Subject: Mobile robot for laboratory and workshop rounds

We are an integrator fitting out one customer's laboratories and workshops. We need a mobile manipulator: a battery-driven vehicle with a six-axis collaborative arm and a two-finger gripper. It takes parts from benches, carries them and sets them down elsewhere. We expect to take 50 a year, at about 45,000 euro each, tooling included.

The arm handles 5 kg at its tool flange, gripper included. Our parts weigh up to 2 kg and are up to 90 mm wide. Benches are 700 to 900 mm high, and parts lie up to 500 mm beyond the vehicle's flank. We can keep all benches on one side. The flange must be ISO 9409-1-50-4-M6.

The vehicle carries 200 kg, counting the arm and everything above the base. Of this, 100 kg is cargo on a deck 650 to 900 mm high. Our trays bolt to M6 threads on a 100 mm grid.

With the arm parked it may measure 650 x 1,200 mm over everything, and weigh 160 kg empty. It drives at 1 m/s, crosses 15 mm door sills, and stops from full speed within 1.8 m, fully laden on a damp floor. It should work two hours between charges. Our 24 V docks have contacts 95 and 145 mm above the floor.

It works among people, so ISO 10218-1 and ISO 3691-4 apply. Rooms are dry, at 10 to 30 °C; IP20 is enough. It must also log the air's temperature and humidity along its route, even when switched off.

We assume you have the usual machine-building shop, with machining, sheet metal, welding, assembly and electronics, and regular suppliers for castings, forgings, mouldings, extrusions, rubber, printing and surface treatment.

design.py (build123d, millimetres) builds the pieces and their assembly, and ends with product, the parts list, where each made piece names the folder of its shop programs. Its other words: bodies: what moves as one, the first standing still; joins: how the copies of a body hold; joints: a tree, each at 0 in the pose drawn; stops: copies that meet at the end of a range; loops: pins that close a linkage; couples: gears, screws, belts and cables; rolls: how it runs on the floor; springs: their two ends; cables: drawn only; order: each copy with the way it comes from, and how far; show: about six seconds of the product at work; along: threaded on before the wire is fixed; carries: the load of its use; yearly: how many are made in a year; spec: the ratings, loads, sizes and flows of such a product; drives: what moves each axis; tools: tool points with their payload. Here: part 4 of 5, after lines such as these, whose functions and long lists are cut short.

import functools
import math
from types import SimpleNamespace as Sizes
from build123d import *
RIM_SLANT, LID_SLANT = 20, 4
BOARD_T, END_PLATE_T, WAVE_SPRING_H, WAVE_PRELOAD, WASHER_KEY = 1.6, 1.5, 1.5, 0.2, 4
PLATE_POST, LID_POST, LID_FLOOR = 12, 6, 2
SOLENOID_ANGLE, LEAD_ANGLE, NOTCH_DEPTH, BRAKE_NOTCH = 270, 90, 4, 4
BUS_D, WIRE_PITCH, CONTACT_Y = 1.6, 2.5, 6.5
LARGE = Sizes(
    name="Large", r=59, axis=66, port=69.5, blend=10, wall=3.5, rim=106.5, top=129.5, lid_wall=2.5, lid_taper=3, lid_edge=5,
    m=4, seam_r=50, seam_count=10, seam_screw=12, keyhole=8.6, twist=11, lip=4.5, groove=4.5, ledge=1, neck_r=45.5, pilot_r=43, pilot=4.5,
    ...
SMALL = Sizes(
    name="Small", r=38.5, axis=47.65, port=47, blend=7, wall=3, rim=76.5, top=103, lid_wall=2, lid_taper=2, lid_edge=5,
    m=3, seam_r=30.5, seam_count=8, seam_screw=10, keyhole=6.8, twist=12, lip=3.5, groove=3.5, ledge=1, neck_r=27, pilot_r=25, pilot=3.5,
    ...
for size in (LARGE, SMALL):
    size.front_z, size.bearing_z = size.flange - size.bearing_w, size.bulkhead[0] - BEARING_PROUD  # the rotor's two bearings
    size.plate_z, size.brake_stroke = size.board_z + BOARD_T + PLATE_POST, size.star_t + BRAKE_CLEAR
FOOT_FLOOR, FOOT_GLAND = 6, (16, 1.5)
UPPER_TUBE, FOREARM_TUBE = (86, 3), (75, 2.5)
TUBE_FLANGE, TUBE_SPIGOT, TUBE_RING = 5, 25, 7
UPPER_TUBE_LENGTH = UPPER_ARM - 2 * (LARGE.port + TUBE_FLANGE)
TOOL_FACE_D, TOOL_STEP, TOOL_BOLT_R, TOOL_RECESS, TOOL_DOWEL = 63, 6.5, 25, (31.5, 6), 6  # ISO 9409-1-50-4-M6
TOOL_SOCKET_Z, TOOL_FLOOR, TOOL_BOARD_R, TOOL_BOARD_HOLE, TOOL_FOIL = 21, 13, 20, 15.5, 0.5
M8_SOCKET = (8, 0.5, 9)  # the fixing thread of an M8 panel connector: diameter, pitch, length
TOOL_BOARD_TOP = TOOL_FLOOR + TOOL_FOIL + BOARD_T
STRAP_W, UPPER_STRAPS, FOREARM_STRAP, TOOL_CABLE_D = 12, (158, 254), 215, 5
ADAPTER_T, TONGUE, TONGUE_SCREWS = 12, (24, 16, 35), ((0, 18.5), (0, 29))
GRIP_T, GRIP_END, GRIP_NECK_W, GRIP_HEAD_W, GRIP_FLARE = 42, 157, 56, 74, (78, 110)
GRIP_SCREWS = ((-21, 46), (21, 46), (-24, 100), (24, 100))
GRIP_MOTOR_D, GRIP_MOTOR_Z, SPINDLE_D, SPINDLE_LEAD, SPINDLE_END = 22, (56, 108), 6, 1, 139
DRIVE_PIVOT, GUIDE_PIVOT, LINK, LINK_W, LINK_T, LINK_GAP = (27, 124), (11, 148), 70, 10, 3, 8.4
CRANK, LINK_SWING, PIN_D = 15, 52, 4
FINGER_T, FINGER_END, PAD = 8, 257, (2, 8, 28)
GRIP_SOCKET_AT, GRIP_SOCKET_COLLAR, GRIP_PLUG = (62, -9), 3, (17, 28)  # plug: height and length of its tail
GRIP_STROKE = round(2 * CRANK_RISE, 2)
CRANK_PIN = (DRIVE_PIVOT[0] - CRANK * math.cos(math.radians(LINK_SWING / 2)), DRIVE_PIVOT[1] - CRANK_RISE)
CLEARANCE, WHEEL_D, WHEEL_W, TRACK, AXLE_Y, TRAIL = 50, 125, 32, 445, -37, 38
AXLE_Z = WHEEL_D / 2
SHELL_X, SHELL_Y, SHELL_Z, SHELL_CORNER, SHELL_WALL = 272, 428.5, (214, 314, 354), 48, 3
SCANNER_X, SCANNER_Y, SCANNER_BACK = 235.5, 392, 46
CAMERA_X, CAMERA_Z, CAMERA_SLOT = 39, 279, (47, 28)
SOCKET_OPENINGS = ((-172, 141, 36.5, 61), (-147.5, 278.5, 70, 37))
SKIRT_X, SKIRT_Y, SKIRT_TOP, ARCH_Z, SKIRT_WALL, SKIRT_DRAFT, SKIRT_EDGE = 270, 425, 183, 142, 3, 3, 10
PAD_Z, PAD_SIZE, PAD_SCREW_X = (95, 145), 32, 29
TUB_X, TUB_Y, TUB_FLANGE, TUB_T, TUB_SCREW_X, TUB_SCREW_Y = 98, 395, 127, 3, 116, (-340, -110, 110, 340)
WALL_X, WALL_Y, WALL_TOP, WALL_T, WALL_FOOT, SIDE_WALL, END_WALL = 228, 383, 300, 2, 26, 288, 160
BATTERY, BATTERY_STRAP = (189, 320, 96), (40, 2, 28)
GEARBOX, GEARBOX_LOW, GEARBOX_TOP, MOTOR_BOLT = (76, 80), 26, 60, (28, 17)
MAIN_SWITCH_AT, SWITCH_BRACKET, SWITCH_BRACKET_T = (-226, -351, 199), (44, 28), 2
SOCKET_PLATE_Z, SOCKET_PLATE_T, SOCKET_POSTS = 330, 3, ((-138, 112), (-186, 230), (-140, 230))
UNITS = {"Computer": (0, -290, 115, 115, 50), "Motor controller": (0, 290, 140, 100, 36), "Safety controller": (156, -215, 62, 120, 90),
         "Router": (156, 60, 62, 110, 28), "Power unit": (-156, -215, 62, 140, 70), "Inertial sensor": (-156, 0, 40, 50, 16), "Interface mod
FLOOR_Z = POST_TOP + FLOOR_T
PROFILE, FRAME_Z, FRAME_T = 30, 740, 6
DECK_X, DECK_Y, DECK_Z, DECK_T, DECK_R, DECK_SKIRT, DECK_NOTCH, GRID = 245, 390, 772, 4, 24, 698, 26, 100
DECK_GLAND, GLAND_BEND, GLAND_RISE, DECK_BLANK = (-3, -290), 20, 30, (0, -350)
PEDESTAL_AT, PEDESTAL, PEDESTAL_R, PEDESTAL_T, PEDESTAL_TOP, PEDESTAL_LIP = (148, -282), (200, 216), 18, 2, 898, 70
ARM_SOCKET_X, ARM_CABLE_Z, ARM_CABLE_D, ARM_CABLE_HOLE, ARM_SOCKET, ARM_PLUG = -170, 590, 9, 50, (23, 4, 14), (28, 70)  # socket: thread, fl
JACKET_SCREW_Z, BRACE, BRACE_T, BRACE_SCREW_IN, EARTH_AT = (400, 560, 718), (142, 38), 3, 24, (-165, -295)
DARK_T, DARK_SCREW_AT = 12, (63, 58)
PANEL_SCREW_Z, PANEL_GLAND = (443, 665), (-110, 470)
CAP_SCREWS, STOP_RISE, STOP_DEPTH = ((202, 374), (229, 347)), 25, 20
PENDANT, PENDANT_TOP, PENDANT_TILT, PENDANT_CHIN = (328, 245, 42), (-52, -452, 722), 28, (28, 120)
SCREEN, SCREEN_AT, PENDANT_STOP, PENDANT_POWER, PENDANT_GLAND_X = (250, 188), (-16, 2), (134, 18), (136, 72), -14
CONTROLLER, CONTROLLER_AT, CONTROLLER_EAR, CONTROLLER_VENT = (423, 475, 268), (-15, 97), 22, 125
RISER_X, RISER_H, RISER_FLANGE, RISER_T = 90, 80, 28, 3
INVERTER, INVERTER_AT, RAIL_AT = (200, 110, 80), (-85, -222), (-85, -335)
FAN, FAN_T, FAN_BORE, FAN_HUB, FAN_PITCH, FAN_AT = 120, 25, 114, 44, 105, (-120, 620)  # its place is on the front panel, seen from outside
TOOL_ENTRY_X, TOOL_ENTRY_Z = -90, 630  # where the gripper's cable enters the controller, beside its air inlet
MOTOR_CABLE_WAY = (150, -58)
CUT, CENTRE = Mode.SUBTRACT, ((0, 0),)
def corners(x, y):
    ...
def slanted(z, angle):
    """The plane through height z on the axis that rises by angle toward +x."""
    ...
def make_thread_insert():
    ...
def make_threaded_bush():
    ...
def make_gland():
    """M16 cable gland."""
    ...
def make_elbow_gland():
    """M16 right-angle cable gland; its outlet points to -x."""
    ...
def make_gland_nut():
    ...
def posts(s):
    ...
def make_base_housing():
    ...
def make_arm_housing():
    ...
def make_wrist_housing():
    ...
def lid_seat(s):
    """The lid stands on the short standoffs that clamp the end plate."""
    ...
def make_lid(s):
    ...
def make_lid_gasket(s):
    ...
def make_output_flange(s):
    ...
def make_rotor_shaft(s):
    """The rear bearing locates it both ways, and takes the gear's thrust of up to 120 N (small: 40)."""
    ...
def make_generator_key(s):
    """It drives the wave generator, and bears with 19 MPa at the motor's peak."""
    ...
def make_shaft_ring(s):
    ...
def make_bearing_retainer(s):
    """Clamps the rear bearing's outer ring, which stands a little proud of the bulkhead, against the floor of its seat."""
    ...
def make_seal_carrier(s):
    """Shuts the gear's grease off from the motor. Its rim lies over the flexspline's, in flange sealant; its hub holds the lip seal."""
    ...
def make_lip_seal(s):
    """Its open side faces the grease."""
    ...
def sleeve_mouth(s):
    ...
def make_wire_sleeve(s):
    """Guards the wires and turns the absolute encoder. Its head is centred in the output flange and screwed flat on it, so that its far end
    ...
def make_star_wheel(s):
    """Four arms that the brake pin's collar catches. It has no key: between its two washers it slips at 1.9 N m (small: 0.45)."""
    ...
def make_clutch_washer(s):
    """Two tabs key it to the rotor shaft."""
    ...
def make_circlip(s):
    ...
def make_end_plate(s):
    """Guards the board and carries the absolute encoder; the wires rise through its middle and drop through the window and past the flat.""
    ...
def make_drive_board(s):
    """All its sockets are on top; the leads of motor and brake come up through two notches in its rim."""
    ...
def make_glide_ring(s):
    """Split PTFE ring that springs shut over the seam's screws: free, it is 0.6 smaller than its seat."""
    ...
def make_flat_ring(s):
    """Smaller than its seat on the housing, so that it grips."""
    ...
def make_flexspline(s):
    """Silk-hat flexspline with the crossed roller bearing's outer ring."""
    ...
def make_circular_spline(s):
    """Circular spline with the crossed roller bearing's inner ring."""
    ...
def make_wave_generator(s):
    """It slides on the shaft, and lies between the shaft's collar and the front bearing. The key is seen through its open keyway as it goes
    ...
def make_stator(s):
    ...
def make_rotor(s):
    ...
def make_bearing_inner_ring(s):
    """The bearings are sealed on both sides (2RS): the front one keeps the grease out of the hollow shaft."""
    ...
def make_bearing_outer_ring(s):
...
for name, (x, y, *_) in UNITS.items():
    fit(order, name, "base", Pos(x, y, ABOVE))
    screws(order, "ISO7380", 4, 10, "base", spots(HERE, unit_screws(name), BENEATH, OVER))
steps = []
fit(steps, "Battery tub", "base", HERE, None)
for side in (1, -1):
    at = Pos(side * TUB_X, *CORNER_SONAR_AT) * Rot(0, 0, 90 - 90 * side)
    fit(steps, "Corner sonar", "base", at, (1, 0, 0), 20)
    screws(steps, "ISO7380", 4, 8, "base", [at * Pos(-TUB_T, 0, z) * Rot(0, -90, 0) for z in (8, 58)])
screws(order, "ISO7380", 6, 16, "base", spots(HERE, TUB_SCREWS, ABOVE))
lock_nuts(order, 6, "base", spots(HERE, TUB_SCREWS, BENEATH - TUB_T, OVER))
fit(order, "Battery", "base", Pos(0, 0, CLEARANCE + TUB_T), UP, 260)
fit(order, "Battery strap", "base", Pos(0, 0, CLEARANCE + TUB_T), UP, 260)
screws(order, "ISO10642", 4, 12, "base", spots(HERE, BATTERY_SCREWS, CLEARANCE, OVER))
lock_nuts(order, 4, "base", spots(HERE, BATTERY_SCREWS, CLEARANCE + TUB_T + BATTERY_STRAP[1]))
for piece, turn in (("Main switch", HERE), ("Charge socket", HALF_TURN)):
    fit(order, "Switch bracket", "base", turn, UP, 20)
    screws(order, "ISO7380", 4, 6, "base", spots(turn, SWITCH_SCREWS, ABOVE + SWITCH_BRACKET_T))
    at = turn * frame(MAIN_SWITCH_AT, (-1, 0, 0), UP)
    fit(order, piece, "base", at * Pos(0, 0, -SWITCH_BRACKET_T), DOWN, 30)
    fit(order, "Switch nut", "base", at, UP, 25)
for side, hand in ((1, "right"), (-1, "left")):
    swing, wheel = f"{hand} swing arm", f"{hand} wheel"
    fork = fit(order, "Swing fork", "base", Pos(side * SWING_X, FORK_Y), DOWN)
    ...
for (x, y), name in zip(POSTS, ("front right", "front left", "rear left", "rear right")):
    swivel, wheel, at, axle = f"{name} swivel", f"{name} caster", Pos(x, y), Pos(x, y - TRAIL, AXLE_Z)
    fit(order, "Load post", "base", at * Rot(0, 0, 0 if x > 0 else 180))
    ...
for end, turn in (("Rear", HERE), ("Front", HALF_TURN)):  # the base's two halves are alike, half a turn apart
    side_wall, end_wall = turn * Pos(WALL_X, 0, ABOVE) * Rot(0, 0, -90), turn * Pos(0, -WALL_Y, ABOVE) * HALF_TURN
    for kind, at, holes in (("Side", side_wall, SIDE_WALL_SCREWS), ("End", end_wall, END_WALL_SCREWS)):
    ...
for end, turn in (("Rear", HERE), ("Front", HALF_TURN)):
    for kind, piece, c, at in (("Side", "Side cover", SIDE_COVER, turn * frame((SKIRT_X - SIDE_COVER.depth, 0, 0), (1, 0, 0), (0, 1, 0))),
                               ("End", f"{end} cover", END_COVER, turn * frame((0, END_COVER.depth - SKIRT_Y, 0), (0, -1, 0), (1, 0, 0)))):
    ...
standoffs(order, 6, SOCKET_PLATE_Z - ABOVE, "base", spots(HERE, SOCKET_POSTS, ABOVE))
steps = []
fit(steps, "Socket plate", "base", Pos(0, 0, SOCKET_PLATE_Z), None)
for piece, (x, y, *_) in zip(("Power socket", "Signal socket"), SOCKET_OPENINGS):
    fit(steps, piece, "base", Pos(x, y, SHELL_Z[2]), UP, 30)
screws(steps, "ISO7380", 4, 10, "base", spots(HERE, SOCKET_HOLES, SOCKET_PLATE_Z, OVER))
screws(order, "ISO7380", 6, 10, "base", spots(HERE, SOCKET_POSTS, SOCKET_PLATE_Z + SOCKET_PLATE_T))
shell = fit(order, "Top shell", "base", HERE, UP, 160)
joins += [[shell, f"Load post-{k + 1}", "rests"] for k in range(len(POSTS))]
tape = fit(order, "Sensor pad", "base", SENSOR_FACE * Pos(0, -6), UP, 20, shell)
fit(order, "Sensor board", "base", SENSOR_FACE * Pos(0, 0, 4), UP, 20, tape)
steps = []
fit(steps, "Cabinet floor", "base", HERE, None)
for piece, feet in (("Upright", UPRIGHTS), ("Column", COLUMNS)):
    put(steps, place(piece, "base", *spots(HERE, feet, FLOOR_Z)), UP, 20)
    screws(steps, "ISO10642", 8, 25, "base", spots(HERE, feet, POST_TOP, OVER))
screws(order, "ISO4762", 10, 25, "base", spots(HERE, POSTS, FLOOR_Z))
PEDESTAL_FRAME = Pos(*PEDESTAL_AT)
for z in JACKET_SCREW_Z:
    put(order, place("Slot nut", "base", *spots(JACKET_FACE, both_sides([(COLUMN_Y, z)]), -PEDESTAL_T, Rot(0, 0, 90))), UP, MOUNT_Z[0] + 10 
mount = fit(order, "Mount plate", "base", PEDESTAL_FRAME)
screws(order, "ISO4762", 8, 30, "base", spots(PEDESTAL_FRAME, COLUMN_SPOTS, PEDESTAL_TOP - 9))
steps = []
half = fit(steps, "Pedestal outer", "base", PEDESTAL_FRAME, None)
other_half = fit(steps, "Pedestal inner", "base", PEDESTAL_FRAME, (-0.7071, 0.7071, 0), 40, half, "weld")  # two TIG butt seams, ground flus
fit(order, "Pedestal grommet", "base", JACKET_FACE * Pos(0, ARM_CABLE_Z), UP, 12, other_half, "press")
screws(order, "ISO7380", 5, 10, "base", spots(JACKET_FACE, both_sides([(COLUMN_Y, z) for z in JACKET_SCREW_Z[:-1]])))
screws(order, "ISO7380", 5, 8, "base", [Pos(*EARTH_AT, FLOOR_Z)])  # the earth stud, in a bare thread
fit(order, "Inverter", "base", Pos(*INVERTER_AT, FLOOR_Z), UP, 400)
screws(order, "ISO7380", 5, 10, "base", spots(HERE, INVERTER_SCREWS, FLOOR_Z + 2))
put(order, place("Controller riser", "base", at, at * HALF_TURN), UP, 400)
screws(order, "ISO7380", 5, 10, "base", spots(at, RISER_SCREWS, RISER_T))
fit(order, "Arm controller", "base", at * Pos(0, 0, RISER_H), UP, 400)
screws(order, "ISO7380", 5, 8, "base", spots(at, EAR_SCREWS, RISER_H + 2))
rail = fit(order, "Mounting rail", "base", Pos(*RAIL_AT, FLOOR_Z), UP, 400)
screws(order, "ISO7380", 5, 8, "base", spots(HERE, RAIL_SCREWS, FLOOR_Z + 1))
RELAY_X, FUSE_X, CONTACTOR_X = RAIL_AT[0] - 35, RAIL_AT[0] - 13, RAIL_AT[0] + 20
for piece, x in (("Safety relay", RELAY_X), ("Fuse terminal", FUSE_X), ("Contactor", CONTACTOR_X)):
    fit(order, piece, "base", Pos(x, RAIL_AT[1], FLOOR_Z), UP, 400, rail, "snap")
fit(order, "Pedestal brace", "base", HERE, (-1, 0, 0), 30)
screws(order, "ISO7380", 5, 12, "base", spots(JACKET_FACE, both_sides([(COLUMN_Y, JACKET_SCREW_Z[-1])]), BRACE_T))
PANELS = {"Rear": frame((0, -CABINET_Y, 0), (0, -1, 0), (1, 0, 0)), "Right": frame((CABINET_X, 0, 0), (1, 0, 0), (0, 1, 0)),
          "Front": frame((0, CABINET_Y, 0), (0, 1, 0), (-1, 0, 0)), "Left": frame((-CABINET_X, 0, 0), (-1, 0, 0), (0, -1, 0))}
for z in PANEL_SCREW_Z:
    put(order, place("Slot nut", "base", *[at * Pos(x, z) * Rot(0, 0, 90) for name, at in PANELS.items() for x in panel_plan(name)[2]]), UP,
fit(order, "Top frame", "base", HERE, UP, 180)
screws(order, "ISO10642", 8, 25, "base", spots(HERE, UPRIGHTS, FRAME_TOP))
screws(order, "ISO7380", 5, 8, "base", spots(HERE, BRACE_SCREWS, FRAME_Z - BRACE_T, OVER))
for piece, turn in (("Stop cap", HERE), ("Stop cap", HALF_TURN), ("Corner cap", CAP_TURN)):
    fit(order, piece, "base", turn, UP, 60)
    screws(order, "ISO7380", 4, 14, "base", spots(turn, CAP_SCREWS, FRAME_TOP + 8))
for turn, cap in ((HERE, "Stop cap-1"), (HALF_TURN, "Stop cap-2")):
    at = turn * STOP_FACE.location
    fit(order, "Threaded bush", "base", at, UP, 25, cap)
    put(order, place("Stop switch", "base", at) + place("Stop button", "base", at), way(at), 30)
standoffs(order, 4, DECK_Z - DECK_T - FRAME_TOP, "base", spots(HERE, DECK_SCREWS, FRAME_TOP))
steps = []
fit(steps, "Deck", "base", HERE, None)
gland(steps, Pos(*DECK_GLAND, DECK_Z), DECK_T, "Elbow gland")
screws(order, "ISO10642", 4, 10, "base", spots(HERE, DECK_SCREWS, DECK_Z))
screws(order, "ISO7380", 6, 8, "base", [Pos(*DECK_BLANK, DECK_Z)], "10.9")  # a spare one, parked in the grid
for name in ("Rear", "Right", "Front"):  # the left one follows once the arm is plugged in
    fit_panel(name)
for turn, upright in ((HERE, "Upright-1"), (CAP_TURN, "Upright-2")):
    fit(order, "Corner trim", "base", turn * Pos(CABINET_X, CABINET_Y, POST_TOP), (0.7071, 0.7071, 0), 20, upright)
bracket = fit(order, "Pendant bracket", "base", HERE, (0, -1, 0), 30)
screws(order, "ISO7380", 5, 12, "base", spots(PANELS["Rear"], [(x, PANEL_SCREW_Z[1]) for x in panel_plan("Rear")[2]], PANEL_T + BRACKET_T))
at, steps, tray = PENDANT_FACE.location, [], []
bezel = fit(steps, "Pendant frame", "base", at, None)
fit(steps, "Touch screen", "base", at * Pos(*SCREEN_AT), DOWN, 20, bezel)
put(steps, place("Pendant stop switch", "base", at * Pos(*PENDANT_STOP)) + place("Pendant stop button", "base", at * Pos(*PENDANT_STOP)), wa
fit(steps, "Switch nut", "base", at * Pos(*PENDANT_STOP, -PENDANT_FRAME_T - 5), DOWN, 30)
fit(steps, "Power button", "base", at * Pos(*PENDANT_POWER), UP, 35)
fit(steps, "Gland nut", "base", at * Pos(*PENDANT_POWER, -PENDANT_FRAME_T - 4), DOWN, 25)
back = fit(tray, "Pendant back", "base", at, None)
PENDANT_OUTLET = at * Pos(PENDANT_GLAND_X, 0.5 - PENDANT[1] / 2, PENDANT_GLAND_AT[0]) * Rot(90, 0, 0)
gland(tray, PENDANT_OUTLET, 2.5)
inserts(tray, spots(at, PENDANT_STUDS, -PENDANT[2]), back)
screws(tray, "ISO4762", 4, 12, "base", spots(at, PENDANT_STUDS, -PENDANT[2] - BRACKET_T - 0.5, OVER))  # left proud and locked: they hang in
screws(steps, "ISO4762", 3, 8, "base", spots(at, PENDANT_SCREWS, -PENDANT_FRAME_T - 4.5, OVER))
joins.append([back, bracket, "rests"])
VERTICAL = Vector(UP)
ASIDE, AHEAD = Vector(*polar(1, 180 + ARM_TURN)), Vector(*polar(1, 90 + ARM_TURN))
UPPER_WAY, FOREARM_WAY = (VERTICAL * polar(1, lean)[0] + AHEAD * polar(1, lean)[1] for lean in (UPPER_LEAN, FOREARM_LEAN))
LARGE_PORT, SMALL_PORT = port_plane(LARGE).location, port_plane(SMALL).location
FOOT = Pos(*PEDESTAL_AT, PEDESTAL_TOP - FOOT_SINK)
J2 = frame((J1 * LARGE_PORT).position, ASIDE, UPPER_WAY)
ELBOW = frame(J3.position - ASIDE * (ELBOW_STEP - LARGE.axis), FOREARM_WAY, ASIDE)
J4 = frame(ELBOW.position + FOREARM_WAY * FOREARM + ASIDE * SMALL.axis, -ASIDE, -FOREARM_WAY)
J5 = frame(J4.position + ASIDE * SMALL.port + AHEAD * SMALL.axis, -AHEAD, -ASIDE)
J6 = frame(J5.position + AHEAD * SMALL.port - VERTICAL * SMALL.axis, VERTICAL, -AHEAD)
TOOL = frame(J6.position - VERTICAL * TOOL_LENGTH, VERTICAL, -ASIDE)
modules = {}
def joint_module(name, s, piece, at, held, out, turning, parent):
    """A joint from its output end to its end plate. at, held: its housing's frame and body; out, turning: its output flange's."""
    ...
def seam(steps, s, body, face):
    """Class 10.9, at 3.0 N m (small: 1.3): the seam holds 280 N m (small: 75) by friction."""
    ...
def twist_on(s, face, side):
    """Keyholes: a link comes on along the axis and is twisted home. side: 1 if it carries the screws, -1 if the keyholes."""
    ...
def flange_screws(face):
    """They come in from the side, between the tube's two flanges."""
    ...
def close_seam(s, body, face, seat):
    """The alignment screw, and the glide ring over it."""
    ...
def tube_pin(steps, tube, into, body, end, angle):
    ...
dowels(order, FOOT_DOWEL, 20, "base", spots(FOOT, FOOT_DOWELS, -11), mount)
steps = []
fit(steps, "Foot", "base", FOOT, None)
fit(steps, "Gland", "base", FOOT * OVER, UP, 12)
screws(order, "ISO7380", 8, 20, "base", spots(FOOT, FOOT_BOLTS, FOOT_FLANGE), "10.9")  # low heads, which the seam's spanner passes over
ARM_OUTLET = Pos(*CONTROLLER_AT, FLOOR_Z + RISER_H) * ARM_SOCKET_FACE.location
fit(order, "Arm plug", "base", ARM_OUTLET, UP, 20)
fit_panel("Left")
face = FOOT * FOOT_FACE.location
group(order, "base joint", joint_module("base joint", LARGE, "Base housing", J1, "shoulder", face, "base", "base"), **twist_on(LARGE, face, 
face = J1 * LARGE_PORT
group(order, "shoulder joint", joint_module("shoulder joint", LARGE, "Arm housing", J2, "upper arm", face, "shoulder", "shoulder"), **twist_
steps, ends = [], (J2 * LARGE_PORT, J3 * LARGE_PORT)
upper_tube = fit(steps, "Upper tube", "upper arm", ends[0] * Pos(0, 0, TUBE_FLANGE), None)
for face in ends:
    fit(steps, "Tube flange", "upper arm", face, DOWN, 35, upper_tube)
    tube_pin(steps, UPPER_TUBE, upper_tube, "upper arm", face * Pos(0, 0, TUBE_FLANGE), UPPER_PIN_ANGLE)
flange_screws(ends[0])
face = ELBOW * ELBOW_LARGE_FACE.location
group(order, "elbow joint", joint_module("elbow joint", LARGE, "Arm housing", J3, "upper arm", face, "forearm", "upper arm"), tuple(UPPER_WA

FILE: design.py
flange_screws(ends[1])
put(order, place("Elbow piece", "forearm", ELBOW), **twist_on(LARGE, face, -1))

steps, ends = [], (ELBOW * ELBOW_SMALL_FACE.location, J4 * SMALL_PORT)
forearm_tube = fit(steps, "Forearm tube", "forearm", ends[0] * Pos(0, 0, TUBE_RING), None)
for face in ends:
    fit(steps, "Tube ring", "forearm", face, DOWN, 35, forearm_tube)
    tube_pin(steps, FOREARM_TUBE, forearm_tube, "forearm", face * Pos(0, 0, TUBE_RING), FOREARM_PIN_ANGLE)
    seam(steps, SMALL, "forearm", face)
group(order, "forearm tube", steps, **twist_on(SMALL, ends[0], 1))
for name, at, held, port, face, turning in (("wrist 1 joint", J4, "forearm", ends[1], J5 * SMALL_PORT, "wrist 1"), ("wrist 2 joint", J5, "wrist 1", J5 * SMALL_PORT, J6 * SMALL_PORT, "wrist 2"),
                                            ("wrist 3 joint", J6, "wrist 2", J6 * SMALL_PORT, TOOL * TOOL_SEAM.location, "tool")):
    group(order, name, joint_module(name, SMALL, "Wrist housing", at, held, face, turning, held), **twist_on(SMALL, port, -1))
steps = []
fit(steps, "Tool flange", "tool", TOOL, None)
fit(steps, "Tool foil", "tool", TOOL * Pos(0, 0, TOOL_FLOOR), UP, 30)
fit(steps, "Tool board", "tool", TOOL * Pos(0, 0, TOOL_FLOOR + TOOL_FOIL), UP, 30)
screws(steps, "ISO4762", 2.5, 6, "tool", spots(TOOL, TOOL_BOARD_HOLES, TOOL_BOARD_TOP))
fit(steps, "Tool socket", "tool", TOOL * Pos(SMALL.r - 2.5, 0, TOOL_SOCKET_Z) * Rot(0, 90, 0), UP, 15)
group(order, "tool flange", steps, **twist_on(SMALL, TOOL * TOOL_SEAM.location, -1))
for face, seat in zip(ends, ("Elbow piece-1", "Wrist housing-1")):
    close_seam(SMALL, "forearm", face, seat)
for m, seat in zip(modules.values(), ("Foot-1", "Base housing-1", "Elbow piece-1", "Wrist housing-2", "Wrist housing-3", "Tool flange-1")):
    close_seam(m.s, m.turning, m.out, seat)
    fit(order, f"{m.s.name} flat ring", m.held, m.at, None, onto=m.case, by="press", in_place="opened")
    put(order, place(f"{m.s.name} lid gasket", m.held, m.at * slanted(m.s.rim, RIM_SLANT).location), way(m.at), 50)
    fit(order, f"{m.s.name} lid", m.held, m.at, UP, 50)
    screws(order, "ISO7380", 3, 6, m.held, spots(m.at, posts(m.s), lid_seat(m.s) + LID_FLOOR))
for turn in (HERE, HALF_TURN):
    fit(order, "Dark plate", "base", PEDESTAL_FRAME * Pos(0, 0, PEDESTAL_TOP) * turn, (1, 0, 0), 110)
for x, y in corners(*DARK_SCREW_AT):
    screws(order, "ISO10642", 6, 25, "base", [PEDESTAL_FRAME * Pos(x, y, PEDESTAL_TOP + DARK_T)], path=[[0, 0, 26], [0, 2 * y, 0]])

# ---------------------------------------------------------------- gripper
ADAPTER = frame(TOOL.position, -VERTICAL, ASIDE)
HAND = ADAPTER * Rot(90, 0, 0)
dowels(order, TOOL_DOWEL, 12, "tool", [ADAPTER * Pos(0, TOOL_BOLT_R, -6)], "Tool flange-1")
fit(order, "Gripper adapter", "tool", ADAPTER, UP, 20)
screws(order, "ISO4762", 6, 12, "tool", spots(ADAPTER, TOOL_BOLTS, ADAPTER_T - 6.5))
steps, works, carriage = [], [], HAND * Pos(0, CRANK_PIN[1])
grip_back = fit(steps, "Gripper back", "tool", HAND, None)
fit(steps, "Gripper driver", "tool", HAND, UP, 25, grip_back)
GRIP_INLET = HAND * frame((-GRIP_NECK_W / 2, *GRIP_SOCKET_AT), (-1, 0, 0), (0, 1, 0))
fit(steps, "Gripper socket", "tool", GRIP_INLET, UP, 15)
grip_motor, spindle, nut = put(works, place("Gripper motor", "tool", HAND) + place("Gripper spindle", "spindle", HAND) + place("Gripper nut", "yoke", carriage))
fit(works, "Yoke", "yoke", carriage, (0, 1, 0), 35, nut)
joints.append({"name": "grip", "type": "slide", "on": "tool", "moves": "yoke", "at": point(carriage, 0, 0, 0), "axis": way(HAND, (0, 1, 0)), "range": [0, GRIP_STROKE]})
hinge("spindle", "tool", "spindle", carriage, (0, -1, 0))
couples.append({"follows": "spindle", "drive": "grip", "ratio": 360 / SPINDLE_LEAD, "between": [spindle, nut], "unit": True})
drives.append({"joint": "grip", "by": [grip_motor, spindle], "rated": 450, "peak": 700, "speed": 15})
for hand, at in (("left", HAND), ("right", HAND * Rot(0, 180, 0))):
    finger, digit, links = [], f"{hand} finger", {f"{hand} drive link": ("Drive link", DRIVE_PIVOT, [(0, LINK), LINK_CRANK]), f"{hand} guide link": ("Guide link", GUIDE_PIVOT, [(0, LINK)])}
    tip = fit(finger, "Finger", digit, at, None)
    fit(finger, "Finger pad", digit, at * frame((PAD[0] + 0.1, FINGER_END - PAD[2] / 2, 0), (-1, 0, 0), (0, 1, 0)), UP, 10, tip)
    for body, (piece, pivot, eyes) in links.items():
        link = at * Pos(*pivot)
        plate = fit(finger, piece, body, link * Pos(0, 0, -LINK_GAP / 2 - LINK_T), DOWN, 10)
        pins = dowels(finger, PIN_D, 14, body, spots(link, eyes, -7), plate) + dowels(finger, PIN_D, 30, body, spots(link, CENTRE, -15), plate)
        plate = fit(finger, piece, body, link * Pos(0, 0, LINK_GAP / 2), UP, 15)
        joins.extend([pin, plate, "press"] for pin in pins)
        hinge(body, "tool", body, link, DOWN, range=[0, LINK_SWING])
    group(works, digit, finger, way(at, (1, 0, 0)), 30)
    hinge(digit, f"{hand} drive link", digit, at * Pos(*FINGER_PINS[0]), range=[0, LINK_SWING])
    loops.append({"between": [digit, f"{hand} guide link"], "at": point(at, *FINGER_PINS[1], 0), "axis": way(at)})
    loops.append({"between": ["yoke", f"{hand} drive link"], "type": "slot", "at": point(at, *CRANK_PIN, 0), "axis": way(at), "along": way(at, (1, 0, 0))})
group(steps, "gripper works", works, way(HAND), 30)
fit(steps, "Gripper front", "tool", HAND * Rot(0, 180, 0), DOWN, 30)
screws(steps, "ISO4762", 3, 25, "tool", spots(HAND, GRIP_SCREWS, GRIP_T / 2 - 3.5))
group(order, "gripper", steps, way(ADAPTER), 40)
screws(order, "ISO4762", 5, 35, "tool", spots(HAND, TONGUE_SCREWS, GRIP_T / 2 - 5.5))
fit(order, "Gripper plug", "tool", GRIP_INLET * Pos(0, 0, GRIP_SOCKET_COLLAR), UP, 15)

UPPER_CABLE_WAY, FOREARM_CABLE_WAY = (ASIDE + UPPER_WAY.cross(ASIDE) * 2).normalized(), -(ASIDE + FOREARM_WAY.cross(ASIDE)).normalized()
STRAPS = [frame(J2.position + ASIDE * LARGE.axis + UPPER_WAY * along, UPPER_WAY, UPPER_CABLE_WAY) for along in UPPER_STRAPS]
STRAPS.append(frame(ELBOW.position + FOREARM_WAY * FOREARM_STRAP, FOREARM_WAY, FOREARM_CABLE_WAY))
for at, piece, body, tube in zip(STRAPS, ("Upper strap", "Upper strap", "Forearm strap"), ("upper arm", "upper arm", "forearm"), (upper_tube, upper_tube, forearm_tube)):
    fit(order, piece, body, at, None, onto=tube, by="tie", in_place="wound")

# ================================================================ electrics
# Supply rails. A cable drawn alone is a sheath that holds all its cores
#   24 V, 80 A: battery (40 Ah, with its own fuse and protection) > main switch > power unit, with fuses and two contactors, on 16 mm2 leads.
#     The charging pads reach the battery through the power unit's 30 A fuse and charge relay, which closes only on the dock's voltage: off the dock they are dead.
#     The charge socket takes the cable charger's 15 A, through a 20 A fuse in the power unit. On it a vehicle with a flat battery has power again, and opens its brakes.
#     24 V, 25 A through those contactors > motor controller > one motor cable to each gear motor (phases 30 A peak, brake 0.5 A, encoder).
#     24 V, 5 A, ahead of the contactors > computer, router, safety controller and interface module; the safety controller feeds and reads both scanners.
#       The interface module drives all four light strips, feeds all six sonars with 5 V and reads them, and talks to the computer by USB: lights and sonars stay on at a stop.
#     5 V, 3 A from the computer > depth cameras and inertial sensor. The sensor board runs on its own coin cell.
#     24 V, 50 A > power socket > cabinet contactor > inverter, and back on the black lead. The contactor closes while the base is on.
#     24 V, 2 A: contactor > fuse terminal > safety relay and fan.
#   230 V, 4.3 A: inverter > three-core cord > arm controller. The inverter's earth goes to a stud of its own on the cabinet floor.
#   48 V, fused at 15 A: arm controller > M23 plug > the arm's cable, gripped by a gland in the foot > red and black wire (1.5 mm2 up to the elbow, 0.75 beyond),
#     with the bus pair, from drive board to drive board. Plug and cable leave with the arm, through the pedestal's grommet and the mount plate.
#     The controller holds the sum of all joints to its supply's 720 W; one large joint at 150 N m and full speed takes 630 W.
#     Its braking resistor takes what the motors feed back, and keeps the rail under 56 V.
#     Each wire ends in a single round contact that passes the sleeves (3.5 mm, 30 A; wrists and tool 2 mm, 15 A), plus a socket and minus a pin; the
#     bus pair ends in a two-way plug. Each wrist board has a 10 A fuse at its inlet, the tool board 1 A.
#     Each board drives its motor (phases: large 16 A peak, small 3 A peak, measured both ways in each leg) by three leads and its brake solenoid (0.25 A) by two.
#     It carries the head of the rotor's encoder, with index, and reads the absolute encoder by four leads. That one gives only the joint's angle.
#     At power-up, with the brake pin still in, the board finds the rotor's phase from short voltage pulses and its three shunts; the index then gives it exactly.
#   24 V, 0.6 A: tool board, from the last drive board > tool socket. 24 V, 2 A: arm controller > outside cable > M8 plug and socket > gripper driver > gripper motor.
#   12 V, 1.5 A: arm controller > pendant cable > touch screen, power button and stop button.
# Stop circuit, two channels: both deck buttons > safety relay > arm controller; pendant button > arm controller. The controller stays powered:
#   it brakes the arm by its motors, lets the brake pins out and cuts the 48 V. Through the signal socket and the safety controller it drops
#   the power unit's contactors, and the wheels' brakes close.
# Limits that the safety controllers keep, because the vehicle stands on sprung wheels and free casters:
#   Driving. Only the two drive wheels brake, and their 250 N don't grow with the cargo. Laden (272 kg) on a damp floor (friction 0.3) they give 138 N,
#     or 0.5 m/s2. With 0.2 s of delay the vehicle stops in 0.15, 0.48, 0.99 and 1.43 m from 0.3, 0.6, 0.9 and 1.1 m/s; the scanners' protective fields, switched
#     by the wheels' encoders, reach 0.35, 0.7, 1.25 and 1.7 m, laden or not: at 294 kg, with all the ballast that the limit allows, it stops in 0.16, 0.5, 1.04 and 1.51 m.
#     The casters take a 20 sill by momentum, at 0.6 m/s; from rest the laden vehicle can't, so where it stalls at a sill it backs off 1 m, if the fields are clear, and takes a run-up.
#   Taking turns. Through the signal socket, the wheels are released only while the arm rests over the deck, and the arm only while the vehicle stands
#     with its scanners' fields clear, after a last 200 of straight travel, which lines the casters up under their posts.
#   Reaching. On the right side the tool stays within 750 of the base joint's axis; with 5 kg there and an empty deck, 58 N m keep the left casters down.
#     On every side shoulder and elbow speed up and slow down with 200 deg/s2 at most, in a protective stop too. On the right the tool goes down
#     at 0.25 m/s at most, so that the brakes' blow at a power cut lifts those casters by under 0.3. The base joint speeds up and slows down with 50 N m at most.
RED, DARK, GREY, BUS = "red rubber", "black rubber", "grey rubber", "white rubber"
PAIR = ((-0.8, RED), (0.8, DARK))


def terminal(name, x, y=0):
    ux, uy, _, _, h = UNITS[name]
    return Vector(ux + x, uy + y, ABOVE + h + 8)


def at_height(p, z):
    x, y, *_ = p
    return x, y, z


def between(d, finish, a, b, z, *by):
    """Up from one terminal, across at height z, and down to the other."""
    lead(d, finish, a, at_height(a, z), *[at_height(p, z) for p in by], at_height(b, z), b)


POLE_Z, SWITCH_BACK, (_, SWITCH_Y, SWITCH_Z) = CLEARANCE + TUB_T + BATTERY[2] + 8, MAIN_SWITCH_AT[0] + SWITCH_BRACKET_T + 42, MAIN_SWITCH_AT
lead(7, RED, (-55, -140, POLE_Z), (-55, -140, 205), (-88, -190, 205), (-88, SWITCH_Y - 10, SWITCH_Z), (SWITCH_BACK, SWITCH_Y - 10, SWITCH_Z))
end = terminal("Power unit", 18)
lead(7, RED, (SWITCH_BACK, SWITCH_Y + 10, SWITCH_Z), (end.X, SWITCH_Y + 10, SWITCH_Z), (end.X, SWITCH_Y + 10, 272), at_height(end, 272), end)
between(7, DARK, (55, -140, POLE_Z), terminal("Power unit", 8), 284)
for y, finish in ((-3, RED), (3, DARK)):
    between(5, finish, terminal("Power unit", -4, y), terminal("Motor controller", -10, y), 296 - y)
between(4, DARK, terminal("Power unit", 23), terminal("Computer", -40), 258)
between(4, DARK, terminal("Power unit", -12), terminal("Safety controller", -20), 308)
between(4, GREY, terminal("Computer", 40), terminal("Safety controller", -10), 280)
between(4, GREY, terminal("Computer", 25), terminal("Router", -15), 250)
between(4, GREY, terminal("Computer", 10), terminal("Motor controller", 10), 240)
between(3, GREY, terminal("Computer", -25), terminal("Inertial sensor", 0), 232, (-70, -90))
(SOCKET_X, SOCKET_Y, _, SOCKET_LENGTH), SOCKET_UNDER = SOCKET_OPENINGS[0], SOCKET_PLATE_Z + SOCKET_PLATE_T
for side, finish in ((-1, RED), (1, DARK)):
    between(6, finish, terminal("Power unit", -20, 3.2 * side), (SOCKET_X, SOCKET_Y - side * SOCKET_LENGTH / 4, SOCKET_UNDER), 280 - 4 * side)
between(5, DARK, terminal("Safety controller", 0), (*SOCKET_OPENINGS[1][:2], SOCKET_UNDER), 296)
for side, hand in ((1, "right"), (-1, "left")):
    start, end = terminal("Motor controller", side * 50), (side * MOTOR_CABLE_WAY[0], MOTOR_CABLE_WAY[1], AXLE_Z + GEARBOX_TOP)
    cable(8, "orange rubber", [*[("base", p) for p in (start, at_height(start, 262), at_height(end, 225))], (f"{hand} swing arm", end)])
    start = terminal("Computer", side * 8 - 8)
    lead(4, DARK, start, at_height(start, 324), (side * CAMERA_X, 280, 324), (side * CAMERA_X, 340, CAMERA_Z), (side * CAMERA_X, WALL_Y, CAMERA_Z))
for turn, x in ((HERE, 20), (HALF_TURN, 10)):
    plug, behind, start = point(turn * SCANNER_WAY.location, *SCANNER_PLUG, -SCANNER_BACK), point(turn * SCANNER_WAY.location, *SCANNER_PLUG, -SCANNER_BACK - 75), terminal("Safety controller", x)
    lead(5, "yellow rubber", start, at_height(start, 316), point(turn, 95, -230, 316), behind, plug)


def sonar_way(turn, side):
    return [point(turn, side * 115, y, ABOVE + SONAR_LEADS[0][0]) for y in (11 - SKIRT_Y, -355)]


def side_strip_way(turn):
    return [point(turn, x, -STRIP_LEAD[1], ABOVE + STRIP_LEAD[0]) for x in (WALL_X, 205)]


def end_strip_way(turn):
    return [point(turn, -STRIP_LEAD[1], y, ABOVE + STRIP_LEAD[0]) for y in (-WALL_Y, 17 - WALL_Y)]


def corner_sonar_way(side):
    x, (y, z) = side * (TUB_X - 12), CORNER_SONAR_AT
    return [(side * TUB_X, y, z + 33), (x, y, z + 33), (x, 185, z + 33)]


# To the interface module's two rows of terminals: place in the row, row, the height at which the lead crosses, its start, and the corners on its way
for x, y, z, start, by in ((-21, -3, 222, corner_sonar_way(-1), [(12 - TUB_X, 185)]), (-13, -3, 218, corner_sonar_way(1), [(TUB_X - 12, 185)]),
                           (-5, -3, 232, sonar_way(HERE, -1), [(-95, -335), (80, -120)]), (3, -3, 236, sonar_way(HERE, 1), [(95, -335), (95, -120)]),
                           (11, -3, 227, end_strip_way(HERE), [(-STRIP_LEAD[1], -358), (88, -200), (110, -120)]), (19, -3, 222, side_strip_way(HERE), [(200, -20)]),
                           (-21, 3, 232, side_strip_way(HALF_TURN), [(-190, 60), (-100, 200)]), (-13, 3, 227, sonar_way(HALF_TURN, 1), [(-95, 335)]),
                           (-5, 3, 222, end_strip_way(HALF_TURN), [(STRIP_LEAD[1], 358)]), (3, 3, 222, sonar_way(HALF_TURN, -1), [(125, 335)])):
    end = terminal("Interface module", x, y)
    lead(3, DARK, *start, *[at_height(p, z) for p in (*by, end)], end)
between(4, DARK, terminal("Power unit", -8), terminal("Interface module", 11, 3), 252)
between(4, GREY, terminal("Computer", 48), terminal("Interface module", 19, 3), 244, (104, -120))
between(3, DARK, terminal("Power unit", 1), terminal("Router", 15), 262)
for y, finish, z in ((-5, RED, 270), (5, DARK, 264)):
    start, end = (-MAIN_SWITCH_AT[0] - SWITCH_BRACKET_T - 30, y - SWITCH_Y, SWITCH_Z), terminal("Power unit", 4, 0.6 * y)
    lead(4, finish, start, (165, start[1], SWITCH_Z), (165, start[1], z), (20, 120 + y, z), at_height(end, z), end)
for z, x, finish in zip(PAD_Z, (12, -12), (DARK, RED)):
    start, end = (x, SKIRT_Y - SKIRT_WALL - 8, z - 6), terminal("Power unit", 13 + x / 4)
    lead(5, finish, start, (x, 365, z - 6), (2.5 * x, 182, z - 6), (2.5 * x, 182, 205), (x - 75, -110, 205), at_height(end, 268), end)

CASE_BACK, CASE_FRONT = (CONTROLLER_AT[1] + side * CONTROLLER[1] / 2 for side in (-1, 1))
OVER_CASE = (FLOOR_Z + RISER_H + CONTROLLER[2] + FRAME_Z) / 2
RAIL_TOP, INVERTER_TOP = FLOOR_Z + 95, FLOOR_Z + INVERTER[2]
for side, finish, end in ((1, RED, (CONTACTOR_X - 10, RAIL_AT[1] + 25, RAIL_TOP)), (-1, DARK, (-60, INVERTER_AT[1], INVERTER_TOP))):
    x, y, z = SOCKET_X, SOCKET_Y + side * SOCKET_LENGTH / 4, 424 + 4 * side
    lead(6, finish, (x, y, SHELL_Z[2] + 3), (x, y, z), (x, -135, z), (-208 - 4 * side, -190, z), (-208 - 4 * side, -250, 500), at_height(end, 500), end)
lead(4, "#9bbf30 rubber", (-175, INVERTER_AT[1], INVERTER_TOP), (-175, INVERTER_AT[1], 470), (*EARTH_AT, 470), (*EARTH_AT, FLOOR_Z + 2))
x, y, *_ = SOCKET_OPENINGS[1]
lead(5, GREY, (x, y, SHELL_Z[2]), (x, y, 425), (x, CASE_FRONT + 30, 425), (x, CASE_FRONT + 30, 500), (x, CASE_FRONT, 500))
between(6, RED, (CONTACTOR_X + 10, RAIL_AT[1] + 25, RAIL_TOP), (-30, INVERTER_AT[1], INVERTER_TOP), 490)
between(2, RED, (CONTACTOR_X, RAIL_AT[1] - 15, RAIL_TOP), (FUSE_X, RAIL_AT[1] - 15, RAIL_TOP), 475)
between(2, RED, (FUSE_X, RAIL_AT[1] - 25, RAIL_TOP), (RELAY_X + 5, RAIL_AT[1] - 25, RAIL_TOP), 475)
between(2, DARK, (-90, INVERTER_AT[1], INVERTER_TOP), (RELAY_X + 5, RAIL_AT[1] + 35, RAIL_TOP), 480)
between(2, DARK, (RELAY_X + 5, RAIL_AT[1] - 35, RAIL_TOP), (CONTACTOR_X, RAIL_AT[1] - 35, RAIL_TOP), 475)
lead(7, DARK, (-140, INVERTER_AT[1], INVERTER_TOP), (-140, INVERTER_AT[1], 530), (-140, CASE_BACK, 530))
lead(4, GREY, (RELAY_X, RAIL_AT[1] + 25, RAIL_TOP), (RELAY_X, RAIL_AT[1] + 25, 560), (RELAY_X, CASE_BACK, 560))
for x, finish in PAIR:
    start = point(PANELS["Front"], FAN_AT[0] - x, FAN_AT[1] + FAN / 2, -FAN_T / 2)
    lead(1.2, finish, start, at_height(start, OVER_CASE - 5), (x - 100, -200, OVER_CASE - 5), (RELAY_X + x - 5, RAIL_AT[1] + 10, 620), (RELAY_X + x - 5, RAIL_AT[1] + 10, RAIL_TOP))
for turn, inward, y in ((HERE, (90, 280), 0), (HALF_TURN, (95, 290), -10)):
    face, end = turn * STOP_FACE.location, (RELAY_X - 5, RAIL_AT[1] + y, RAIL_TOP)
    start = point(face, 0, 0, -STOP_DEPTH)
    lead(3, "yellow rubber", start, point(turn, DECK_X - 60, DECK_Y - 60, start[2]), point(turn, *inward, start[2]), point(turn, inward[0] - 25, inward[1] - 25, OVER_CASE), at_height(end, OVER_CASE), end)
lead(9, DARK, (PANEL_GLAND[0], CASE_BACK, 590), (PANEL_GLAND[0], -200, 590), (PANEL_GLAND[0], -280, PANEL_GLAND[1]), (PANEL_GLAND[0], -408, PANEL_GLAND[1]), (PANEL_GLAND[0], -462, PANEL_GLAND[1]),
     (-10, -490, 405), (10, -520, 278), (-58, -572, 290), point(PENDANT_OUTLET, 0, 0, 90), point(PENDANT_OUTLET, 0, 0, 26), point(PENDANT_OUTLET, 0, 0, -45), hangs=True)
x, y, z = PENDANT_GLAND_X, 45.5 - PENDANT[1] / 2, PENDANT_GLAND_AT[0]
for step, finish in PAIR:  # its cores, to the touch screen, the stop button and the power button
    for path in ([(x - 2.5, y), (x - 2.5, y + 20), (x - 40, y + 40, -14 - z - step)], [(x + 2.5, y), (x + 2.5, y + 20), (90, PENDANT_STOP[1]), (PENDANT_STOP[0] - 11, PENDANT_STOP[1])],
                 [(x, y), (x, y + 40), (90, PENDANT_POWER[1]), (PENDANT_POWER[0] - 8, PENDANT_POWER[1])]):
        lead(1.2, finish, *[point(PENDANT_FACE.location, u, v + step * bool(rise), z + step + sum(rise)) for u, v, *rise in path])


def contact_y(y):
    """Plus and minus have a contact each, on either side of the bus pair's socket."""
    return y / WIRE_PITCH * CONTACT_Y


def lead_top(s):
    """The height at which the supply's leads have turned out of their contacts."""
    return s.board_z + BOARD_T + s.contact[1] + 3.6 * s.wire_d


def centre_lead(m, y):
    """From a drive board over the end plate and down the sleeve to its mouth."""
    s = m.s
    x, board, top = s.socket_x[0], s.board_z + BOARD_T, lead_top(s)
    return [*[(m.held, point(m.at, *p)) for p in ((x, contact_y(y), board), (x, contact_y(y), top), (0, y, top), (0, y, board))], (m.turning, point(m.out, 0, -y, sleeve_mouth(s)))]


def port_lead(m, y):
    """From a drive board past its flat and along the channel to the side port's face."""
    s = m.s
    x, drop, board, top = s.socket_x[1], s.channel_x + 2.2, s.board_z + BOARD_T, lead_top(s)
    return [(m.held, point(m.at, *p)) for p in ((x, contact_y(y), board), (x, contact_y(y), top), (drop, y, top), (drop, y, s.axis), (s.port, y, s.axis))]


base, shoulder, elbow, wrist_1, wrist_2, wrist_3 = modules.values()
lead(ARM_CABLE_D, GREY, point(ARM_OUTLET, 0, 0, ARM_PLUG[1]), (ARM_SOCKET_X, PEDESTAL_AT[1], ARM_CABLE_Z), (*PEDESTAL_AT, ARM_CABLE_Z), point(FOOT, 0, 0, FOOT_FLOOR))
for y, finish in ((-WIRE_PITCH, RED), (0, BUS), (WIRE_PITCH, DARK)):
    rise = [("base", point(FOOT, 0, -y, FOOT_FLOOR))]
    for s, path in ((LARGE, rise + centre_lead(base, y)[::-1]), (LARGE, port_lead(base, y) + centre_lead(shoulder, y)[-2::-1]),
                    (LARGE, [*port_lead(shoulder, y), ("upper arm", point(J2 * LARGE_PORT, y, 0, UPPER_TUBE_LENGTH / 2)), *port_lead(elbow, y)[::-1]]),
                    (SMALL, [*centre_lead(elbow, y), ("forearm", point(ELBOW, 10, y, 0)), ("forearm", point(ELBOW, 0, y, 40)), *port_lead(wrist_1, y)[::-1]]),
                    (SMALL, centre_lead(wrist_1, y) + port_lead(wrist_2, y)[-2::-1]), (SMALL, centre_lead(wrist_2, y) + port_lead(wrist_3, y)[-2::-1]),
                    (SMALL, [*centre_lead(wrist_3, y), ("tool", point(TOOL, 0, contact_y(y), TOOL_BOARD_TOP))])):
        cable(BUS_D if finish == BUS else s.wire_d, finish, path)
for m in modules.values():
    s = m.s
    (d, pitch), (socket, mated), board, notch, under = s.phase, s.motor_socket, s.board_z + BOARD_T, s.board_r - NOTCH_DEPTH / 2, s.bulkhead[1] + 3.5
    start, top = max(s.lead_hole[0], s.star_r + 3.5), board + mated + 3.4 * d
    for x, finish in ((-pitch, RED), (0, BUS), (pitch, DARK)):  # the phases: out from beside the star wheel, up through the notch, and down into their plug
        path = ((start, s.stator_z[1] + s.coil), (start, under), (notch, under), (notch, top), (socket, top), (socket, board))
        lead(d, finish, *[point(m.at, x, y, z) for y, z in path], body=m.held)
    for x, finish in PAIR:  # the brake's leads leave the solenoid's side, below the pin's collar
        path = ((s.solenoid_at + s.solenoid[0] / 2, under), (notch, under), (notch, board + 11), (s.brake_socket, board + 11), (s.brake_socket, board))
        lead(0.8, finish, *[point(m.at, x, -y, z) for y, z in path], body=m.held)
    outlet, top = Vector(*s.encoder_socket).normalized() * s.encoder_r, s.plate_z - 1.5
    lead(1.2, GREY, point(m.at, outlet.X, outlet.Y, top), point(m.at, *s.encoder_socket, top), point(m.at, *s.encoder_socket, board), body=m.held)
lead(1.5, DARK, point(TOOL, 13, 0, TOOL_BOARD_TOP), point(TOOL, 13, 0, TOOL_SOCKET_Z), point(TOOL, SMALL.r - 11.5, 0, TOOL_SOCKET_Z), body="tool")
for step, finish in PAIR:  # from the gripper's socket to its driver, and on to its motor
    y, z = GRIP_MOTOR_Z[0] - 7, GRIP_SOCKET_AT[1] - 2 + step
    lead(1, finish, *[point(HAND, *p, z) for p in ((M8_SOCKET[2] - GRIP_NECK_W / 2, GRIP_SOCKET_AT[0]), (-10, GRIP_SOCKET_AT[0]), (-10, GRIP_MOTOR_Z[0] - 1))], body="tool")
    lead(1, finish, *[point(HAND, 6 + step, *p) for p in ((y, -9), (y, -2), (y + 7, -2))], body="tool")

# The gripper's cable runs outside the arm, under the three straps, with a loop of slack at each joint.
# It follows the working moves, not the joints' two full turns: while it is on, the controller's limits are narrowed.
OUTLET_Z = DECK_Z + GLAND_RISE
upper, fore = (tube[0] / 2 + TOOL_CABLE_D / 2 + 0.3 for tube in (UPPER_TUBE, FOREARM_TUBE))
cable(TOOL_CABLE_D, DARK, [
    *[("base", p) for p in ((TOOL_ENTRY_X, CASE_BACK, TOOL_ENTRY_Z), (TOOL_ENTRY_X, DECK_GLAND[1], TOOL_ENTRY_Z), (*DECK_GLAND, TOOL_ENTRY_Z), (*DECK_GLAND, OUTLET_Z),
                            (DECK_GLAND[0] - 42, DECK_GLAND[1], OUTLET_Z), (-42, -225, OUTLET_Z), (25, -215, 815), (25, -300, 848), (-45, -325, 850))],
    *[("upper arm", p) for p in ((-32, -362, 915), (-16, -372, 1000), point(STRAPS[0], upper + 14, 0, -70), *[point(STRAPS[0], upper, 0, z) for z in (-30, -7)],
                                 *[point(STRAPS[1], upper, 0, z) for z in (7, 42)], (62, -425, 1257), (100, -400, 1228))],
    *[("forearm", p) for p in ((140, -330, 1140), (184, -250, 1225), (172, -232, 1385), *[point(STRAPS[2], fore, 0, z) for z in (-36, -7, 7, 36)], (205, -100, 1403), (184, -55, 1325), (132, -10, 1355))],
    *[("tool", p) for p in ((85, 35, 1455), *[point(GRIP_INLET, -GRIP_PLUG[1] - x, 0, GRIP_SOCKET_COLLAR + GRIP_PLUG[0]) for x in (32, 0)])]], hangs=True)

def copies(name, piece):
    return [at * piece for at in places[name]]


if __name__ == "__main__":
    assembly = Compound(children=[
        *copies("Chassis plate", make_chassis_plate()),  # Chassis plate
        *copies("Wide grommet", make_wide_grommet()),  # Wide grommet
        *copies("Computer", make_computer()),  # Computer
        *copies("Motor controller", make_motor_controller()),  # Motor controller
        *copies("Safety controller", make_safety_controller()),  # Safety controller
        *copies("Router", make_router()),  # Router
        *copies("Power unit", make_power_unit()),  # Power unit
        *copies("Inertial sensor", make_inertial_sensor()),  # Inertial sensor
        *copies("Interface module", make_interface_module()),  # Interface module
        *copies("Battery tub", make_battery_tub()),  # Battery tub
        *copies("Corner sonar", make_corner_sonar()),  # Corner sonar
        *copies("Switch bracket", make_switch_bracket()),  # Switch bracket
        *copies("Main switch", make_main_switch()),  # Main switch
        *copies("Charge socket", make_charge_socket()),  # Charge socket
        *copies("Switch nut", make_switch_nut()),  # Switch nut
        *copies("Battery", make_battery()),  # Battery
        *copies("Battery strap", make_battery_strap()),  # Battery strap
        *copies("Swing fork", make_swing_fork()),  # Swing fork
        *copies("Spring seat", make_spring_seat()),  # Spring seat
        *copies("Wheel spring", make_wheel_spring()),  # Wheel spring
        *copies("Swing arm", make_swing_arm()),  # Swing arm
        *copies("Swing boss", make_swing_boss()),  # Swing boss
        *copies("Swing bush", make_swing_bush()),  # Swing bush
        *copies("Right gear motor", make_right_gear_motor()),  # Right gear motor
        *copies("Right motor shaft", make_right_motor_shaft()),  # Right motor shaft
        *copies("Hub key", make_hub_key()),  # Hub key
        *copies("Drive tyre", make_drive_tyre()),  # Drive tyre
        *copies("Drive hub", make_drive_hub()),  # Drive hub
        *copies("Hub washer", make_hub_washer()),  # Hub washer
        *copies("Left gear motor", make_left_gear_motor()),  # Left gear motor
        *copies("Left motor shaft", make_left_motor_shaft()),  # Left motor shaft
        *copies("Load post", make_load_post()),  # Load post
        *copies("Caster head", make_caster_head()),  # Caster head
        *copies("Caster fork", make_caster_fork()),  # Caster fork
        *copies("Caster wheel", make_caster_wheel()),  # Caster wheel
        *copies("Caster tyre", make_caster_tyre()),  # Caster tyre
        *copies("Side wall", make_side_wall()),  # Side wall
        *copies("Wall grommet", make_wall_grommet()),  # Wall grommet
        *copies("Side light strip", make_side_light_strip()),  # Side light strip
        *copies("End wall", make_end_wall()),  # End wall
        *copies("End light strip", make_end_light_strip()),  # End light strip
        *copies("Scanner guard", make_scanner_guard()),  # Scanner guard
        *copies("Scanner hanger", make_scanner_hanger()),  # Scanner hanger
        *copies("Scanner", make_scanner()),  # Scanner
        *copies("Bumper", make_bumper()),  # Bumper
        *copies("Depth camera", make_depth_camera()),  # Depth camera
        *copies("Side cover", make_side_cover()),  # Side cover
        *copies("Cover block", make_cover_block()),  # Cover block
        *copies("Thread insert", make_thread_insert()),  # Thread insert
        *copies("Side light guide", make_side_light_guide()),  # Side light guide
        *copies("Rear cover", make_rear_cover()),  # Rear cover
        *copies("Sonar", make_sonar()),  # Sonar
        *copies("End light guide", make_end_light_guide()),  # End light guide
        *copies("Front cover", make_front_cover()),  # Front cover
        *copies("Charging pad", make_charging_pad()),  # Charging pad
        *copies("Top shell", make_top_shell()),  # Top shell
        *copies("Socket plate", make_socket_plate()),  # Socket plate
        *copies("Power socket", make_power_socket()),  # Power socket
        *copies("Signal socket", make_signal_socket()),  # Signal socket
        *copies("Sensor pad", make_sensor_pad()),  # Sensor pad
        *copies("Sensor board", make_sensor_board()),  # Sensor board
        *copies("Cabinet floor", make_cabinet_floor()),  # Cabinet floor
        *copies("Upright", make_upright()),  # Upright
        *copies("Column", make_column()),  # Column
        *copies("Slot nut", make_slot_nut()),  # Slot nut
        *copies("Mount plate", make_mount_plate()),  # Mount plate
        *copies("Pedestal outer", make_pedestal_outer()),  # Pedestal outer
        *copies("Pedestal inner", make_pedestal_inner()),  # Pedestal inner
        *copies("Pedestal grommet", make_pedestal_grommet()),  # Pedestal grommet
        *copies("Controller riser", make_controller_riser()),  # Controller riser
        *copies("Arm controller", make_arm_controller()),  # Arm controller
        *copies("Arm plug", make_arm_plug()),  # Arm plug
        *copies("Inverter", make_inverter()),  # Inverter
        *copies("Mounting rail", make_mounting_rail()),  # Mounting rail
        *copies("Safety relay", make_safety_relay()),  # Safety relay
        *copies("Fuse terminal", make_fuse_terminal()),  # Fuse terminal
        *copies("Contactor", make_contactor()),  # Contactor
        *copies("Pedestal brace", make_pedestal_brace()),  # Pedestal brace
        *copies("Top frame", make_top_frame()),  # Top frame
        *copies("Stop cap", make_stop_cap()),  # Stop cap
        *copies("Corner cap", make_corner_cap()),  # Corner cap
        *copies("Deck", make_deck()),  # Deck
        *copies("Gland", make_gland()),  # Gland
        *copies("Elbow gland", make_elbow_gland()),  # Elbow gland
        *copies("Corner trim", make_corner_trim()),  # Corner trim
        *copies("Gland nut", make_gland_nut()),  # Gland nut
        *copies("Threaded bush", make_threaded_bush()),  # Threaded bush
        *copies("Stop switch", make_stop_switch()),  # Stop switch
        *copies("Stop button", make_stop_button()),  # Stop button
        *copies("Rear panel", make_rear_panel()),  # Rear panel
        *copies("Right panel", make_right_panel()),  # Right panel
        *copies("Front panel", make_front_panel()),  # Front panel
        *copies("Fan", make_fan()),  # Fan
        *copies("Left panel", make_left_panel()),  # Left panel
        *copies("Pendant bracket", make_pendant_bracket()),  # Pendant bracket
        *copies("Pendant frame", make_pendant_frame()),  # Pendant frame
        *copies("Touch screen", make_touch_screen()),  # Touch screen
        *copies("Pendant stop switch", make_pendant_stop_switch()),  # Pendant stop switch
        *copies("Pendant stop button", make_pendant_stop_button()),  # Pendant stop button
        *copies("Power button", make_power_button()),  # Power button
        *copies("Pendant back", make_pendant_back()),  # Pendant back
        *copies("Foot", make_foot()),  # Foot
        *copies("Base housing", make_base_housing()),  # Base housing
        *copies("Large stator", make_stator(LARGE)),  # Large stator
        *copies("Large preload spring", make_preload_spring(LARGE)),  # Large preload spring
        *copies("Large rotor shaft", make_rotor_shaft(LARGE)),  # Large rotor shaft
        *copies("Large rotor", make_rotor(LARGE)),  # Large rotor
        *copies("Large bearing inner ring", make_bearing_inner_ring(LARGE)),  # Large bearing inner ring
        *copies("Large bearing outer ring", make_bearing_outer_ring(LARGE)),  # Large bearing outer ring
        *copies("Large bearing retainer", make_bearing_retainer(LARGE)),  # Large bearing retainer
        *copies("Large shaft ring", make_shaft_ring(LARGE)),  # Large shaft ring
        *copies("Large generator key", make_generator_key(LARGE)),  # Large generator key
        *copies("Large seal carrier", make_seal_carrier(LARGE)),  # Large seal carrier
        *copies("Large lip seal", make_lip_seal(LARGE)),  # Large lip seal
        *copies("Large flexspline", make_flexspline(LARGE)),  # Large flexspline
        *copies("Large circular spline", make_circular_spline(LARGE)),  # Large circular spline
        *copies("Large wave generator", make_wave_generator(LARGE)),  # Large wave generator
        *copies("Large output flange", make_output_flange(LARGE)),  # Large output flange
        *copies("Large wire sleeve", make_wire_sleeve(LARGE)),  # Large wire sleeve
        *copies("Large brake solenoid", make_brake_solenoid(LARGE)),  # Large brake solenoid
        *copies("Large brake pin", make_brake_pin(LARGE)),  # Large brake pin
        *copies("Large star wheel", make_star_wheel(LARGE)),  # Large star wheel
        *copies("Large brake spring", make_brake_spring(LARGE)),  # Large brake spring
        *copies("Large clutch washer", make_clutch_washer(LARGE)),  # Large clutch washer
        *copies("Large circlip", make_circlip(LARGE)),  # Large circlip
        *copies("Large encoder disc", make_encoder_disc(LARGE)),  # Large encoder disc
        *copies("Large drive board", make_drive_board(LARGE)),  # Large drive board
        *copies("Large encoder case", make_encoder_case(LARGE)),  # Large encoder case
        *copies("Large magnet ring", make_magnet_ring(LARGE)),  # Large magnet ring
        *copies("Large end plate", make_end_plate(LARGE)),  # Large end plate
        *copies("Arm housing", make_arm_housing()),  # Arm housing
        *copies("Upper tube", make_upper_tube()),  # Upper tube
        *copies("Tube flange", make_tube_flange()),  # Tube flange
        *copies("Elbow piece", make_elbow_piece()),  # Elbow piece
        *copies("Forearm tube", make_forearm_tube()),  # Forearm tube
        *copies("Tube ring", make_tube_ring()),  # Tube ring
        *copies("Wrist housing", make_wrist_housing()),  # Wrist housing
        *copies("Small stator", make_stator(SMALL)),  # Small stator
        *copies("Small preload spring", make_preload_spring(SMALL)),  # Small preload spring
        *copies("Small rotor shaft", make_rotor_shaft(SMALL)),  # Small rotor shaft
        *copies("Small rotor", make_rotor(SMALL)),  # Small rotor
        *copies("Small bearing inner ring", make_bearing_inner_ring(SMALL)),  # Small bearing inner ring
        *copies("Small bearing outer ring", make_bearing_outer_ring(SMALL)),  # Small bearing outer ring
        *copies("Small bearing retainer", make_bearing_retainer(SMALL)),  # Small bearing retainer
        *copies("Small shaft ring", make_shaft_ring(SMALL)),  # Small shaft ring
        *copies("Small generator key", make_generator_key(SMALL)),  # Small generator key
        *copies("Small seal carrier", make_seal_carrier(SMALL)),  # Small seal carrier
        *copies("Small lip seal", make_lip_seal(SMALL)),  # Small lip seal
        *copies("Small flexspline", make_flexspline(SMALL)),  # Small flexspline
        *copies("Small circular spline", make_circular_spline(SMALL)),  # Small circular spline
        *copies("Small wave generator", make_wave_generator(SMALL)),  # Small wave generator
        *copies("Small output flange", make_output_flange(SMALL)),  # Small output flange
        *copies("Small wire sleeve", make_wire_sleeve(SMALL)),  # Small wire sleeve
        *copies("Small brake solenoid", make_brake_solenoid(SMALL)),  # Small brake solenoid
        *copies("Small brake pin", make_brake_pin(SMALL)),  # Small brake pin
        *copies("Small star wheel", make_star_wheel(SMALL)),  # Small star wheel
        *copies("Small brake spring", make_brake_spring(SMALL)),  # Small brake spring
        *copies("Small clutch washer", make_clutch_washer(SMALL)),  # Small clutch washer
        *copies("Small circlip", make_circlip(SMALL)),  # Small circlip
        *copies("Small encoder disc", make_encoder_disc(SMALL)),  # Small encoder disc
        *copies("Small drive board", make_drive_board(SMALL)),  # Small drive board
        *copies("Small encoder case", make_encoder_case(SMALL)),  # Small encoder case
        *copies("Small magnet ring", make_magnet_ring(SMALL)),  # Small magnet ring
        *copies("Small end plate", make_end_plate(SMALL)),  # Small end plate
        *copies("Tool flange", make_tool_flange()),  # Tool flange
        *copies("Tool foil", make_tool_foil()),  # Tool foil
        *copies("Tool board", make_tool_board()),  # Tool board
        *copies("Tool socket", make_tool_socket()),  # Tool socket
        *copies("Small glide ring", make_glide_ring(SMALL)),  # Small glide ring
        *copies("Large glide ring", make_glide_ring(LARGE)),  # Large glide ring
        *copies("Large flat ring", make_flat_ring(LARGE)),  # Large flat ring
        *copies("Large lid gasket", make_lid_gasket(LARGE)),  # Large lid gasket
        *copies("Large lid", make_lid(LARGE)),  # Large lid
        *copies("Small flat ring", make_flat_ring(SMALL)),  # Small flat ring
        *copies("Small lid gasket", make_lid_gasket(SMALL)),  # Small lid gasket
        *copies("Small lid", make_lid(SMALL)),  # Small lid
        *copies("Dark plate", make_dark_plate()),  # Dark plate
        *copies("Gripper adapter", make_gripper_adapter()),  # Gripper adapter
        *copies("Gripper back", make_gripper_back()),  # Gripper back
        *copies("Gripper driver", make_gripper_driver()),  # Gripper driver
        *copies("Gripper socket", make_gripper_socket()),  # Gripper socket
        *copies("Gripper plug", make_gripper_plug()),  # Gripper plug
        *copies("Gripper motor", make_gripper_motor()),  # Gripper motor
        *copies("Gripper spindle", make_gripper_spindle()),  # Gripper spindle
        *copies("Gripper nut", make_gripper_nut()),  # Gripper nut
        *copies("Yoke", make_yoke()),  # Yoke
        *copies("Finger", make_finger()),  # Finger
        *copies("Finger pad", make_finger_pad()),  # Finger pad
        *copies("Drive link", make_drive_link()),  # Drive link
        *copies("Guide link", make_guide_link()),  # Guide link
        *copies("Gripper front", make_gripper_front()),  # Gripper front
        *copies("Upper strap", make_upper_strap()),  # Upper strap
